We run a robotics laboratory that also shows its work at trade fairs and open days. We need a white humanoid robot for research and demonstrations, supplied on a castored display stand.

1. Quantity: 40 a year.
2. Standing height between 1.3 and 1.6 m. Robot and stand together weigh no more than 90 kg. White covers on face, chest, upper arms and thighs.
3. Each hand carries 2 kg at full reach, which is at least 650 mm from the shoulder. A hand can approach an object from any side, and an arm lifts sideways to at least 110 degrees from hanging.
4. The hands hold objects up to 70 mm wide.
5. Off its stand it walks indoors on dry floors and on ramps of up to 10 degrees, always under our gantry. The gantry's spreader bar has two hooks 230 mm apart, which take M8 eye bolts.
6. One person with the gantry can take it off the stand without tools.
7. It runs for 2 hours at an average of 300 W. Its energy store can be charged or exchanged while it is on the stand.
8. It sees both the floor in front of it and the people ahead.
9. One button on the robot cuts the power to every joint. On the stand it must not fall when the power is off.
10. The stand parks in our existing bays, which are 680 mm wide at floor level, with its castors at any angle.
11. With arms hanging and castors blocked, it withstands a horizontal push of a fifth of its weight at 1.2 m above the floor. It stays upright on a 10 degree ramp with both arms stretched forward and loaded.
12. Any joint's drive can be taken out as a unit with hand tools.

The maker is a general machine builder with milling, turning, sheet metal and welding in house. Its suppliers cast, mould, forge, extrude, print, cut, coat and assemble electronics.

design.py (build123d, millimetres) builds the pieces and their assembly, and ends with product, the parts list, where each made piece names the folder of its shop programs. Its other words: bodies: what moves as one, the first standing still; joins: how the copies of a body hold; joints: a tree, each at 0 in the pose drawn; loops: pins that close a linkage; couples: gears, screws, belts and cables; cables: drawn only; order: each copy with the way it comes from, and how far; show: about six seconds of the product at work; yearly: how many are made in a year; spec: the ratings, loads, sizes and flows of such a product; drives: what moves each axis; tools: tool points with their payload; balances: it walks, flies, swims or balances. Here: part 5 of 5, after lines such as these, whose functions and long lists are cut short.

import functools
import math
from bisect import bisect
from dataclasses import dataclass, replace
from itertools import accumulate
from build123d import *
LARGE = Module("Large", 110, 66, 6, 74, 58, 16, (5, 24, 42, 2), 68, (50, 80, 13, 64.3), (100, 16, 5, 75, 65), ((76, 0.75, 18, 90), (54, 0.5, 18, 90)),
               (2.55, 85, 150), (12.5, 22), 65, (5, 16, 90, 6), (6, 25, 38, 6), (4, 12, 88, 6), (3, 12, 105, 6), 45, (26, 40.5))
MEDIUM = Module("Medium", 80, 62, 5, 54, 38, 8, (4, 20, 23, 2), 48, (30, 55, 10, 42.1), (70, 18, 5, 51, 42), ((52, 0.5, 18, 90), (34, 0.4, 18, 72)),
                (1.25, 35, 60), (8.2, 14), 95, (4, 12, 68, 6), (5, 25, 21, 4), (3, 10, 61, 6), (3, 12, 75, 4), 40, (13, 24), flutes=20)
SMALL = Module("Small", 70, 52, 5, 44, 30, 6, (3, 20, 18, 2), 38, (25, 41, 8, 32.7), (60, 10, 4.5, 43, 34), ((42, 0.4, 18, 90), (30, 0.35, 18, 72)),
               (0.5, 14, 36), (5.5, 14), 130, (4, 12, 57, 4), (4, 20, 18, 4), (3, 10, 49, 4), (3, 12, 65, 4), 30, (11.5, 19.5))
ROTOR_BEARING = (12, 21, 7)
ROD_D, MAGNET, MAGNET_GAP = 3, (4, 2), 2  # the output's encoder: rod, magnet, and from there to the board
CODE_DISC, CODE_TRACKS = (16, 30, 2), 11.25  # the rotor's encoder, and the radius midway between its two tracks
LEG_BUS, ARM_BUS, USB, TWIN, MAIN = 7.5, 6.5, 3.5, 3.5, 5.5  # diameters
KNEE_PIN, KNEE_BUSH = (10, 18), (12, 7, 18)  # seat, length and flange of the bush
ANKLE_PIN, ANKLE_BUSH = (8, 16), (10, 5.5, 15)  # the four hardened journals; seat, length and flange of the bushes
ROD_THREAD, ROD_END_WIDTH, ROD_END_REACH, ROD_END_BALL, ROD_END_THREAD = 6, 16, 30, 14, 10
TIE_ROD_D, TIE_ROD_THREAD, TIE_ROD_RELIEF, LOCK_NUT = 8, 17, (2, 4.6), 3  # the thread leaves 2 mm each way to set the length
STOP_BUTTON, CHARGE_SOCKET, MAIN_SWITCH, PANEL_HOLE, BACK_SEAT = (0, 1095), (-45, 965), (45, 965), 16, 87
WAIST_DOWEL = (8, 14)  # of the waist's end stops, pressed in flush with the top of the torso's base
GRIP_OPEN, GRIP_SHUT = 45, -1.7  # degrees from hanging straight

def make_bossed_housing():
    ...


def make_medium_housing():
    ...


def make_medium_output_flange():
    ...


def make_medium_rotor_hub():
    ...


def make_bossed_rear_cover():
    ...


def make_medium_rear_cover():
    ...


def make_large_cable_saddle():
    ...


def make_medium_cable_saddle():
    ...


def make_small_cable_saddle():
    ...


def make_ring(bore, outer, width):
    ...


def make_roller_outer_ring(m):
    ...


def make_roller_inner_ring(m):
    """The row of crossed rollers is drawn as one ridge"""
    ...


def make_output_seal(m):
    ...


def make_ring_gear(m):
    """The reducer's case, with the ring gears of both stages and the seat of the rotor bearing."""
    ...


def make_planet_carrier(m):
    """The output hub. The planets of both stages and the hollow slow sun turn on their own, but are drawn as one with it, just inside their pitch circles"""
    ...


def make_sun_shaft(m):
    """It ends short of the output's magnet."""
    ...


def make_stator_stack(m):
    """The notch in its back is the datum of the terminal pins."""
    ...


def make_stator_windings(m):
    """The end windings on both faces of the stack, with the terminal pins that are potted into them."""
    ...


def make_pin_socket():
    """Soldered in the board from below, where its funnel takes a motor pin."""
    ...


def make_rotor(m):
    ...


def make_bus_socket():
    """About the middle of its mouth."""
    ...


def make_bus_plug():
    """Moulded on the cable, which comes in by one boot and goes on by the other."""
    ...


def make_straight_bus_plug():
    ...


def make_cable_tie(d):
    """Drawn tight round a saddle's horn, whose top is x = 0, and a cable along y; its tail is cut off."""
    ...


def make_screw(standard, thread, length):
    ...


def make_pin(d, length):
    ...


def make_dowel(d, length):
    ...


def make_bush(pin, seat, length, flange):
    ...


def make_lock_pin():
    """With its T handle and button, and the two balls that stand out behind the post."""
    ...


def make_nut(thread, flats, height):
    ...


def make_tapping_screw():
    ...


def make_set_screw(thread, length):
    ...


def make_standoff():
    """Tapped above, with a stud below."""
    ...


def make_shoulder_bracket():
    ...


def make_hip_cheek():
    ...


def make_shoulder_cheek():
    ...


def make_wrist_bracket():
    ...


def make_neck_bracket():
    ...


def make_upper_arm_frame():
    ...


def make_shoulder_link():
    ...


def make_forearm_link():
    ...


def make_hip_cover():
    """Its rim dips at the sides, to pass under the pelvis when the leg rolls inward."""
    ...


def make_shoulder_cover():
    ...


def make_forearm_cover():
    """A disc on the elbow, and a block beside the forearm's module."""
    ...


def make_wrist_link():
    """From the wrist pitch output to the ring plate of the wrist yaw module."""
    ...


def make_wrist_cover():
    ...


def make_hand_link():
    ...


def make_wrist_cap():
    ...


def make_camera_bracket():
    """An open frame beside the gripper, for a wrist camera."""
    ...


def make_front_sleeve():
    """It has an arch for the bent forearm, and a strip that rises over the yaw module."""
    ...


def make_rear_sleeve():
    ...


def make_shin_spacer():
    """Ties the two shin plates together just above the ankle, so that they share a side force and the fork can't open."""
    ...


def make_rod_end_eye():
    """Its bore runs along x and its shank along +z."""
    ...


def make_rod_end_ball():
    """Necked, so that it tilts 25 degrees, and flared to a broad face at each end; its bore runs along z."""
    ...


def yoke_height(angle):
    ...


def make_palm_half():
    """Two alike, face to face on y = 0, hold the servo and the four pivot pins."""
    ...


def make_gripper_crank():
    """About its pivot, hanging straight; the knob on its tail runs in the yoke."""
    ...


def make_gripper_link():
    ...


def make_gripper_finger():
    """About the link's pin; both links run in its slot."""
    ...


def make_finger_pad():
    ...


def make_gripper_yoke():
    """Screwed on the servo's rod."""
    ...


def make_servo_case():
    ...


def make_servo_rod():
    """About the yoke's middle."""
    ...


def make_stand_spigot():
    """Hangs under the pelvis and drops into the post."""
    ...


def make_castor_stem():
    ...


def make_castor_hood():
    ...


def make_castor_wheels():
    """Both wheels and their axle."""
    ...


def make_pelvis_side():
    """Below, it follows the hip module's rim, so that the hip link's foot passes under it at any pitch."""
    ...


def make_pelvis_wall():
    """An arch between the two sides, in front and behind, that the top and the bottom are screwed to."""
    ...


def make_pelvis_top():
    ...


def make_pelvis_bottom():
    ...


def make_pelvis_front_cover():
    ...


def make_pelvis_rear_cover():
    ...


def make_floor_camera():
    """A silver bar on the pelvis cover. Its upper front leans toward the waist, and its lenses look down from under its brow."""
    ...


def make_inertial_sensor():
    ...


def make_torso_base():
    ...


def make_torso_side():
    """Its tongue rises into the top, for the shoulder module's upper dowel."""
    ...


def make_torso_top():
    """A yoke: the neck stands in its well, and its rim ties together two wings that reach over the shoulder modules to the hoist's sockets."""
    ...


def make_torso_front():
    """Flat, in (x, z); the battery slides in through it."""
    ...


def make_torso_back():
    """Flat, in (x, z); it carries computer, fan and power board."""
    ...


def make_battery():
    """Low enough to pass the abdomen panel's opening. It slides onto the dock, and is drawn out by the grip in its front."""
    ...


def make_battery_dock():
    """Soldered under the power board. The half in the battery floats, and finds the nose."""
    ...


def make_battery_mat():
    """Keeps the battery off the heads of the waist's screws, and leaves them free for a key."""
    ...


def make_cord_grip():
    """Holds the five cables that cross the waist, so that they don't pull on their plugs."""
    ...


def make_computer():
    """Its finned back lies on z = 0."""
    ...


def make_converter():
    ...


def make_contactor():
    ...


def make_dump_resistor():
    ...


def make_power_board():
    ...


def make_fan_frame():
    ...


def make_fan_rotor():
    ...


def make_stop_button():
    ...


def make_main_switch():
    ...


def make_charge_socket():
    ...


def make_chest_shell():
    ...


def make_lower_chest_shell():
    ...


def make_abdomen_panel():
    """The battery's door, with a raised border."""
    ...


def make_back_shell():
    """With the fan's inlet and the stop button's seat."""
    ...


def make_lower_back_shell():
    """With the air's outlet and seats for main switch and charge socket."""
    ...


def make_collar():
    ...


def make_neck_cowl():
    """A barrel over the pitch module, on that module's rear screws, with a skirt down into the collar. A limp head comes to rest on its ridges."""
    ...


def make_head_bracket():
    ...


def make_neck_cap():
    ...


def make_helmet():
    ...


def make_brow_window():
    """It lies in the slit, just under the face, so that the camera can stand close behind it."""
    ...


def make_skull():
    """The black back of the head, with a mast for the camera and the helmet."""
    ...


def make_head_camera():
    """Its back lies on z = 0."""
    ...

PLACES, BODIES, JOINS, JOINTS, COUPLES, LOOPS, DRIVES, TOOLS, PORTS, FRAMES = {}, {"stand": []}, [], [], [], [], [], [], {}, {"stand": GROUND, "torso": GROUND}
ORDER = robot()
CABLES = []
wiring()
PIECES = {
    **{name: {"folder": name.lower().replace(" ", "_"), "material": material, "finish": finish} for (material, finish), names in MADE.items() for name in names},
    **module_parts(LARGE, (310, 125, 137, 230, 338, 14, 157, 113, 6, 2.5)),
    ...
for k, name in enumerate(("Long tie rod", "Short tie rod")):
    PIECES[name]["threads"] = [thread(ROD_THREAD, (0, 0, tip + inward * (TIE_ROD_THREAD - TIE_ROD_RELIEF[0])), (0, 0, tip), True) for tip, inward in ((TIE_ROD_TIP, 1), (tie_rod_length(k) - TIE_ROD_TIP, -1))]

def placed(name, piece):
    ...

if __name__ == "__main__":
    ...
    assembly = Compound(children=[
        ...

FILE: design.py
        *placed("Hip cheek", make_hip_cheek()),  # Hip cheek
        *placed("Shoulder cheek", make_shoulder_cheek()),  # Shoulder cheek
        *placed("Bossed housing", make_bossed_housing()),  # Bossed housing
        *placed("Bossed rear cover", make_bossed_rear_cover()),  # Bossed rear cover
        *placed("Shin spacer", make_shin_spacer()),  # Shin spacer
        *placed("Large cable saddle", make_large_cable_saddle()),  # Large cable saddle
        *placed("Medium cable saddle", make_medium_cable_saddle()),  # Medium cable saddle
        *placed("Small cable saddle", make_small_cable_saddle()),  # Small cable saddle
        *placed("Hip cover", make_hip_cover()),  # Hip cover
        *placed("Hand link", make_hand_link()),  # Hand link
        *placed("Palm half", make_palm_half()),  # Palm half
        *placed("Gripper yoke", make_gripper_yoke()),  # Gripper yoke
        *placed("Gripper finger", make_gripper_finger()),  # Gripper finger
        *placed("Finger pad", make_finger_pad()),  # Finger pad
        *placed("Gripper crank", make_gripper_crank()),  # Gripper crank
        *placed("Gripper link", make_gripper_link()),  # Gripper link
        *placed("Wrist link", make_wrist_link()),  # Wrist link
        *placed("Wrist cap", make_wrist_cap()),  # Wrist cap
        *placed("Camera bracket", make_camera_bracket()),  # Camera bracket
        *placed("Forearm link", make_forearm_link()),  # Forearm link
        *placed("Wrist bracket", make_wrist_bracket()),  # Wrist bracket
        *placed("Wrist cover", make_wrist_cover()),  # Wrist cover
        *placed("Shoulder link", make_shoulder_link()),  # Shoulder link
        *placed("Medium housing", make_medium_housing()),  # Medium housing
        *placed("Medium rear cover", make_medium_rear_cover()),  # Medium rear cover
        *placed("Medium output flange", make_medium_output_flange()),  # Medium output flange
        *placed("Medium rotor hub", make_medium_rotor_hub()),  # Medium rotor hub
        *placed("Upper arm frame", make_upper_arm_frame()),  # Upper arm frame
        *placed("Forearm cover", make_forearm_cover()),  # Forearm cover
        *placed("Front sleeve", make_front_sleeve()),  # Front sleeve
        *placed("Rear sleeve", make_rear_sleeve()),  # Rear sleeve
        *placed("Shoulder bracket", make_shoulder_bracket()),  # Shoulder bracket
        *placed("Shoulder cover", make_shoulder_cover()),  # Shoulder cover
        *placed("Helmet", make_helmet()),  # Helmet
        *placed("Brow window", make_brow_window()),  # Brow window
        *placed("Neck bracket", make_neck_bracket()),  # Neck bracket
        *placed("Neck cowl", make_neck_cowl()),  # Neck cowl
        *placed("Head bracket", make_head_bracket()),  # Head bracket
        *placed("Neck cap", make_neck_cap()),  # Neck cap
        *placed("Skull", make_skull()),  # Skull
        *placed("Pelvis bottom", make_pelvis_bottom()),  # Pelvis bottom

        *placed("Stand spigot", make_stand_spigot()),  # Stand spigot
        *placed("Pelvis side", make_pelvis_side()),  # Pelvis side
        *placed("Pelvis wall", make_pelvis_wall()),  # Pelvis wall
        *placed("Pelvis top", make_pelvis_top()),  # Pelvis top
        *placed("Pelvis front cover", make_pelvis_front_cover()),  # Pelvis front cover
        *placed("Pelvis rear cover", make_pelvis_rear_cover()),  # Pelvis rear cover
        *placed("Torso base", make_torso_base()),  # Torso base
        *placed("Torso side", make_torso_side()),  # Torso side
        *placed("Power board", make_power_board()),  # Power board
        *placed("Torso back", make_torso_back()),  # Torso back
        *placed("Cord grip", make_cord_grip()),  # Cord grip
        *placed("Battery mat", make_battery_mat()),  # Battery mat
        *placed("Torso top", make_torso_top()),  # Torso top
        *placed("Torso front", make_torso_front()),  # Torso front
        *placed("Collar", make_collar()),  # Collar
        *placed("Chest shell", make_chest_shell()),  # Chest shell
        *placed("Lower chest shell", make_lower_chest_shell()),  # Lower chest shell
        *placed("Back shell", make_back_shell()),  # Back shell
        *placed("Lower back shell", make_lower_back_shell()),  # Lower back shell
        *placed("Abdomen panel", make_abdomen_panel()),  # Abdomen panel
        *placed("Castor stem", make_castor_stem()),  # Castor stem
        *placed("Castor hood", make_castor_hood()),  # Castor hood
        *placed("Castor wheels", make_castor_wheels()),  # Castor wheels
        *placed("Small output seal", make_output_seal(SMALL)),  # Small output seal
        *placed("Small crossed roller outer ring", make_roller_outer_ring(SMALL)),  # Small crossed roller outer ring
        *placed("Small reducer ring gear", make_ring_gear(SMALL)),  # Small reducer ring gear
        *placed("Small motor stator", make_stator_stack(SMALL)),  # Small motor stator
        *placed("Small motor windings", make_stator_windings(SMALL)),  # Small motor windings
        *placed("Rotor bearing outer ring", make_ring(16.7, *ROTOR_BEARING[1:])),  # Rotor bearing outer ring
        *placed("Bus socket", make_bus_socket()),  # Bus socket
        *placed("Bus plug", make_bus_plug()),  # Bus plug
        *placed("Straight bus plug", make_straight_bus_plug()),  # Straight bus plug
        *placed("Motor pin socket", make_pin_socket()),  # Motor pin socket
        *placed("Small crossed roller inner ring", make_roller_inner_ring(SMALL)),  # Small crossed roller inner ring
        *placed("Small reducer planet carrier", make_planet_carrier(SMALL)),  # Small reducer planet carrier
        *placed("Small encoder rod", make_pin(ROD_D, SMALL.rod)),  # Small encoder rod
        *placed("Output encoder magnet", make_pin(*MAGNET)),  # Output encoder magnet
        *placed("Small reducer sun shaft", make_sun_shaft(SMALL)),  # Small reducer sun shaft
        *placed("Rotor bearing inner ring", make_ring(ROTOR_BEARING[0], 16.3, ROTOR_BEARING[2])),  # Rotor bearing inner ring
        *placed("Small motor rotor", make_rotor(SMALL)),  # Small motor rotor
        *placed("Rotor code disc", make_ring(*CODE_DISC)),  # Rotor code disc
        *placed("Rod end eye", make_rod_end_eye()),  # Rod end eye
        *placed("Rod end ball", make_rod_end_ball()),  # Rod end ball
        *placed("Ankle bush", make_bush(ANKLE_PIN[0], *ANKLE_BUSH)),  # Ankle bush
        *placed("Knee bush", make_bush(KNEE_PIN[0], *KNEE_BUSH)),  # Knee bush
        *placed("Knee pin 10x18", make_pin(*KNEE_PIN)),  # Knee pin 10x18
        *placed("Large output seal", make_output_seal(LARGE)),  # Large output seal
        *placed("Large crossed roller outer ring", make_roller_outer_ring(LARGE)),  # Large crossed roller outer ring
        *placed("Large reducer ring gear", make_ring_gear(LARGE)),  # Large reducer ring gear
        *placed("Large motor stator", make_stator_stack(LARGE)),  # Large motor stator
        *placed("Large motor windings", make_stator_windings(LARGE)),  # Large motor windings
        *placed("Large crossed roller inner ring", make_roller_inner_ring(LARGE)),  # Large crossed roller inner ring
        *placed("Large reducer planet carrier", make_planet_carrier(LARGE)),  # Large reducer planet carrier
        *placed("Large encoder rod", make_pin(ROD_D, LARGE.rod)),  # Large encoder rod
        *placed("Large reducer sun shaft", make_sun_shaft(LARGE)),  # Large reducer sun shaft
        *placed("Large motor rotor", make_rotor(LARGE)),  # Large motor rotor
        *placed("Gripper servo case", make_servo_case()),  # Gripper servo case
        *placed("Gripper servo rod", make_servo_rod()),  # Gripper servo rod
        *placed("Medium output seal", make_output_seal(MEDIUM)),  # Medium output seal
        *placed("Medium crossed roller outer ring", make_roller_outer_ring(MEDIUM)),  # Medium crossed roller outer ring
        *placed("Medium reducer ring gear", make_ring_gear(MEDIUM)),  # Medium reducer ring gear
        *placed("Medium motor stator", make_stator_stack(MEDIUM)),  # Medium motor stator
        *placed("Medium motor windings", make_stator_windings(MEDIUM)),  # Medium motor windings
        *placed("Medium crossed roller inner ring", make_roller_inner_ring(MEDIUM)),  # Medium crossed roller inner ring
        *placed("Medium reducer planet carrier", make_planet_carrier(MEDIUM)),  # Medium reducer planet carrier
        *placed("Medium encoder rod", make_pin(ROD_D, MEDIUM.rod)),  # Medium encoder rod
        *placed("Medium reducer sun shaft", make_sun_shaft(MEDIUM)),  # Medium reducer sun shaft
        *placed("Medium motor rotor", make_rotor(MEDIUM)),  # Medium motor rotor
        *placed("Head camera", make_head_camera()),  # Head camera
        *placed("Inertial sensor", make_inertial_sensor()),  # Inertial sensor
        *placed("Floor camera", make_floor_camera()),  # Floor camera
        *placed("Converter", make_converter()),  # Converter
        *placed("Contactor", make_contactor()),  # Contactor
        *placed("Computer", make_computer()),  # Computer
        *placed("Fan frame", make_fan_frame()),  # Fan frame
        *placed("Fan rotor", make_fan_rotor()),  # Fan rotor
        *placed("Standoff", make_standoff()),  # Standoff
        *placed("Battery", make_battery()),  # Battery
        *placed("Battery dock", make_battery_dock()),  # Battery dock
        *placed("Dump resistor", make_dump_resistor()),  # Dump resistor
        *placed("Emergency stop button", make_stop_button()),  # Emergency stop button
        *placed("Main switch", make_main_switch()),  # Main switch
        *placed("Charge socket", make_charge_socket()),  # Charge socket
        *placed("Cap screw M6x20", make_screw("ISO4762", 6, 20)),  # Cap screw M6x20
        *placed("Post set screw", make_set_screw(5, 5)),  # Post set screw
        *placed("Post key screw", make_set_screw(5, 10)),  # Post key screw
        *placed("Key pin 3x6", make_pin(3, 6)),  # Key pin 3x6
        *placed("Dowel 3x12", make_dowel(3, 12)),  # Dowel 3x12
        *placed("Dowel 3x20", make_dowel(3, 20)),  # Dowel 3x20
        *placed("Dowel 4x20", make_dowel(4, 20)),  # Dowel 4x20
        *placed("Dowel 5x12", make_dowel(5, 12)),  # Dowel 5x12
        *placed("Dowel 5x24", make_dowel(5, 24)),  # Dowel 5x24
        *placed("Cap screw M3x10", make_screw("ISO4762", 3, 10)),  # Cap screw M3x10
        *placed("Cap screw M2x5", make_screw("ISO4762", 2, 5)),  # Cap screw M2x5
        *placed("Countersunk screw M4x20", make_screw("ISO10642", 4, 20)),  # Countersunk screw M4x20
        *placed("Cover screw M3x8", make_screw("ISO10642", 3, 8)),  # Cover screw M3x8
        *placed("Lock nut", make_nut(ROD_THREAD, 10, LOCK_NUT)),  # Lock nut
        *placed("Button screw M6x25", make_screw("ISO7380", 6, 25)),  # Button screw M6x25
        *placed("Cap screw M4x6", make_screw("ISO4762", 4, 6)),  # Cap screw M4x6
        *placed("Cap screw M5x8", make_screw("ISO4762", 5, 8)),  # Cap screw M5x8
        *placed("Dowel 8x14", make_dowel(*WAIST_DOWEL)),  # Dowel 8x14
        *placed("Dowel 8x16", make_dowel(*ANKLE_PIN)),  # Dowel 8x16
        *placed("Cap screw M4x25", make_screw("ISO4762", 4, 25)),  # Cap screw M4x25
        *placed("Cap screw M5x16", make_screw("ISO4762", 5, 16)),  # Cap screw M5x16
        *placed("Cap screw M5x25", make_screw("ISO4762", 5, 25)),  # Cap screw M5x25
        *placed("Countersunk screw M5x30", make_screw("ISO10642", 5, 30)),  # Countersunk screw M5x30
        *placed("Countersunk screw M6x35", make_screw("ISO10642", 6, 35)),  # Countersunk screw M6x35
        *placed("Button screw M3x8", make_screw("ISO7380", 3, 8)),  # Button screw M3x8
        *placed("Leg cable tie", make_cable_tie(LEG_BUS)),  # Leg cable tie
        *placed("Arm cable tie", make_cable_tie(ARM_BUS)),  # Arm cable tie
        *placed("Hand cable tie", make_cable_tie(USB)),  # Hand cable tie
        *placed("Tapping screw", make_tapping_screw()),  # Tapping screw
        *placed("Countersunk screw M4x12", make_screw("ISO10642", 4, 12)),  # Countersunk screw M4x12
        *placed("Cap screw M3x20", make_screw("ISO4762", 3, 20)),  # Cap screw M3x20
        *placed("Countersunk screw M5x12", make_screw("ISO10642", 5, 12)),  # Countersunk screw M5x12
        *placed("Cover screw M3x10", make_screw("ISO10642", 3, 10)),  # Cover screw M3x10
        *placed("Cap screw M4x12", make_screw("ISO4762", 4, 12)),  # Cap screw M4x12
        *placed("Countersunk screw M6x25", make_screw("ISO10642", 6, 25)),  # Countersunk screw M6x25
        *placed("Cap screw M3x12", make_screw("ISO4762", 3, 12)),  # Cap screw M3x12
        *placed("Countersunk screw M5x16", make_screw("ISO10642", 5, 16)),  # Countersunk screw M5x16
        *placed("Cap screw M3x8", make_screw("ISO4762", 3, 8)),  # Cap screw M3x8
        *placed("Pivot pin 4x20", make_pin(4, 20)),  # Pivot pin 4x20
        *placed("Finger pin 4x18", make_pin(4, 18)),  # Finger pin 4x18
        *placed("Countersunk screw M5x25", make_screw("ISO10642", 5, 25)),  # Countersunk screw M5x25
        *placed("Cap screw M4x10", make_screw("ISO4762", 4, 10)),  # Cap screw M4x10
        *placed("Countersunk screw M5x20", make_screw("ISO10642", 5, 20)),  # Countersunk screw M5x20
        *placed("Countersunk screw M3x12", make_screw("ISO10642", 3, 12)),  # Countersunk screw M3x12
        *placed("Lock pin", make_lock_pin()),  # Lock pin
        *placed("Button screw M4x16", make_screw("ISO7380", 4, 16)),  # Button screw M4x16
        *placed("Cap screw M3x18", make_screw("ISO4762", 3, 18)),  # Cap screw M3x18
        *placed("Cap screw M3x6", make_screw("ISO4762", 3, 6)),  # Cap screw M3x6
        *placed("Panel nut", make_nut(PANEL_HOLE, 19, 3)),  # Panel nut
    ])


def both(joint, left, right=None):
    return {f"left {joint}": left, f"right {joint}": left if right is None else right}


GRIP_TRAVEL = yoke_height(GRIP_SHUT) - yoke_height(GRIP_OPEN)
product = {
    "name": "Humanoid robot on its display stand",
    "yearly": 40,
    "pieces": PIECES,
    "bodies": BODIES,  # a rod end's ball goes with the link that it is screwed to
    "joins": JOINS,
    "joints": JOINTS,  # the ranges are the controller's, which also keeps the limbs off each other, the post and the deck, and the head off the slings
    "loops": LOOPS,
    "couples": COUPLES,
    "drives": DRIVES,
    "tools": TOOLS,
    # Rails. Battery, 48 V, 60 A fuse: by its keyed dock to the power board, and by two 6 mm2 leads through the contactor. The controller keeps the robot under 55 A, and a leg under 30 A.
    #   Buses, 48 V, behind the contactor, each with a 58 V blade fuse and a CAN pair from the computer: each leg 30 A (2 x 2.5 mm2); each arm 20 A, waist 20 A, neck 10 A (2 x 1.5 mm2).
    #   Brake chopper, on the buses and fed by them: over 57.5 V it puts 10 A into the dump resistor, also when the contactor is open or the battery is full.
    #   Behind the main switch, 48 V 3 A: the converter, and through the stop button the contactor's coil, 0.1 A, so that the button cuts all six buses. Its second contact tells the computer.
    #   Converter, 12 V 10 A: the computer, and from it the fan; 5 V by USB for head camera, floor camera and inertial sensor.
    #   Charge socket, 54.6 V 4 A: to the battery through a diode and a 5 A fuse on the power board, so that its open pins are dead.
    # Motors. Each has a driver board of its own size (60 V) in its rear cover, which plugs onto the motor's pins; the bus comes in and goes on by that board's plug.
    #   Large (hips, knees, waist) 12.5 A, peak 22 A; medium (shoulders, upper arms, elbows) 8.2 A, peak 14 A; small (forearms, wrists, ankles, neck) 5.5 A, peak 14 A.
    #   The rotor's and the output's angle sensors, and the inputs of the winding's and the transistors' thermistors, are on the same board. There are no brakes: when the power fails, each board shorts its motor through the lower transistors, which a capacitor keeps on for a while. Off its stand the robot hangs on a tether.
    #   Each gripper's servo (1 A) has its own driver and ends its arm's bus.
    "cables": CABLES,
    "order": ORDER,  # each bus plug brings its cables; the steps leave out the plugging of the torso's thin leads
    "balances": True,  # off its stand it walks; on it, pelvis and stand are one body
    "show": [
        {"move": {**both("shoulder roll", 14), "neck pitch": 15, "left grip": -0.25 * GRIP_TRAVEL}, "seconds": 0.6},
        {"move": {"neck yaw": 25, "waist": 20, **both("shoulder pitch", 35), **both("elbow", 70), **both("arm yaw", 0, -100), **both("forearm roll", -50, 50), "left grip": -0.8 * GRIP_TRAVEL}, "seconds": 1.2},
        {"move": {**both("wrist pitch", 25), **both("wrist yaw", -20), **both("grip", -0.4 * GRIP_TRAVEL, 0.4 * GRIP_TRAVEL)}, "seconds": 0.9},
        {"move": {"waist": -20, "neck yaw": -25, "neck pitch": -10, "left shoulder pitch": 90, "left hip pitch": 50, "left knee": 80, "left ankle pitch": -30, **both("grip", 0, 0.8 * GRIP_TRAVEL)}, "seconds": 1},
        {"move": {"left hip roll": 12, "left hip yaw": 15, "left ankle pitch": 0, "left ankle roll": 8}, "seconds": 0.3},
        {"move": {"left hip roll": 0, "left hip yaw": 0, "left ankle pitch": -30, "left ankle roll": 0}, "seconds": 0.3},
        {"move": {"waist": 10, "left shoulder pitch": 35, "right shoulder pitch": 90, **both("hip pitch", 0, 50), **both("knee", 0, 80), **both("ankle pitch", 0, -30), "right grip": 0.4 * GRIP_TRAVEL}, "seconds": 1},
        {"move": {"right hip roll": 12, "right hip yaw": 15, "right ankle pitch": 0, "right ankle roll": -8}, "seconds": 0.3},
        {"move": {"right hip roll": 0, "right hip yaw": 0, "right ankle pitch": -30, "right ankle roll": 0}, "seconds": 0.3},
        {"move": {joint["name"]: 0 for joint in JOINTS if "range" in joint and "shoulder roll" not in joint["name"]}, "seconds": 1.2},
        {"move": both("shoulder roll", 0), "seconds": 0.4},
    ],
    "spec": {"grams": 71500, "volts": 48, "watts": 300, "run_hours": 2},
}
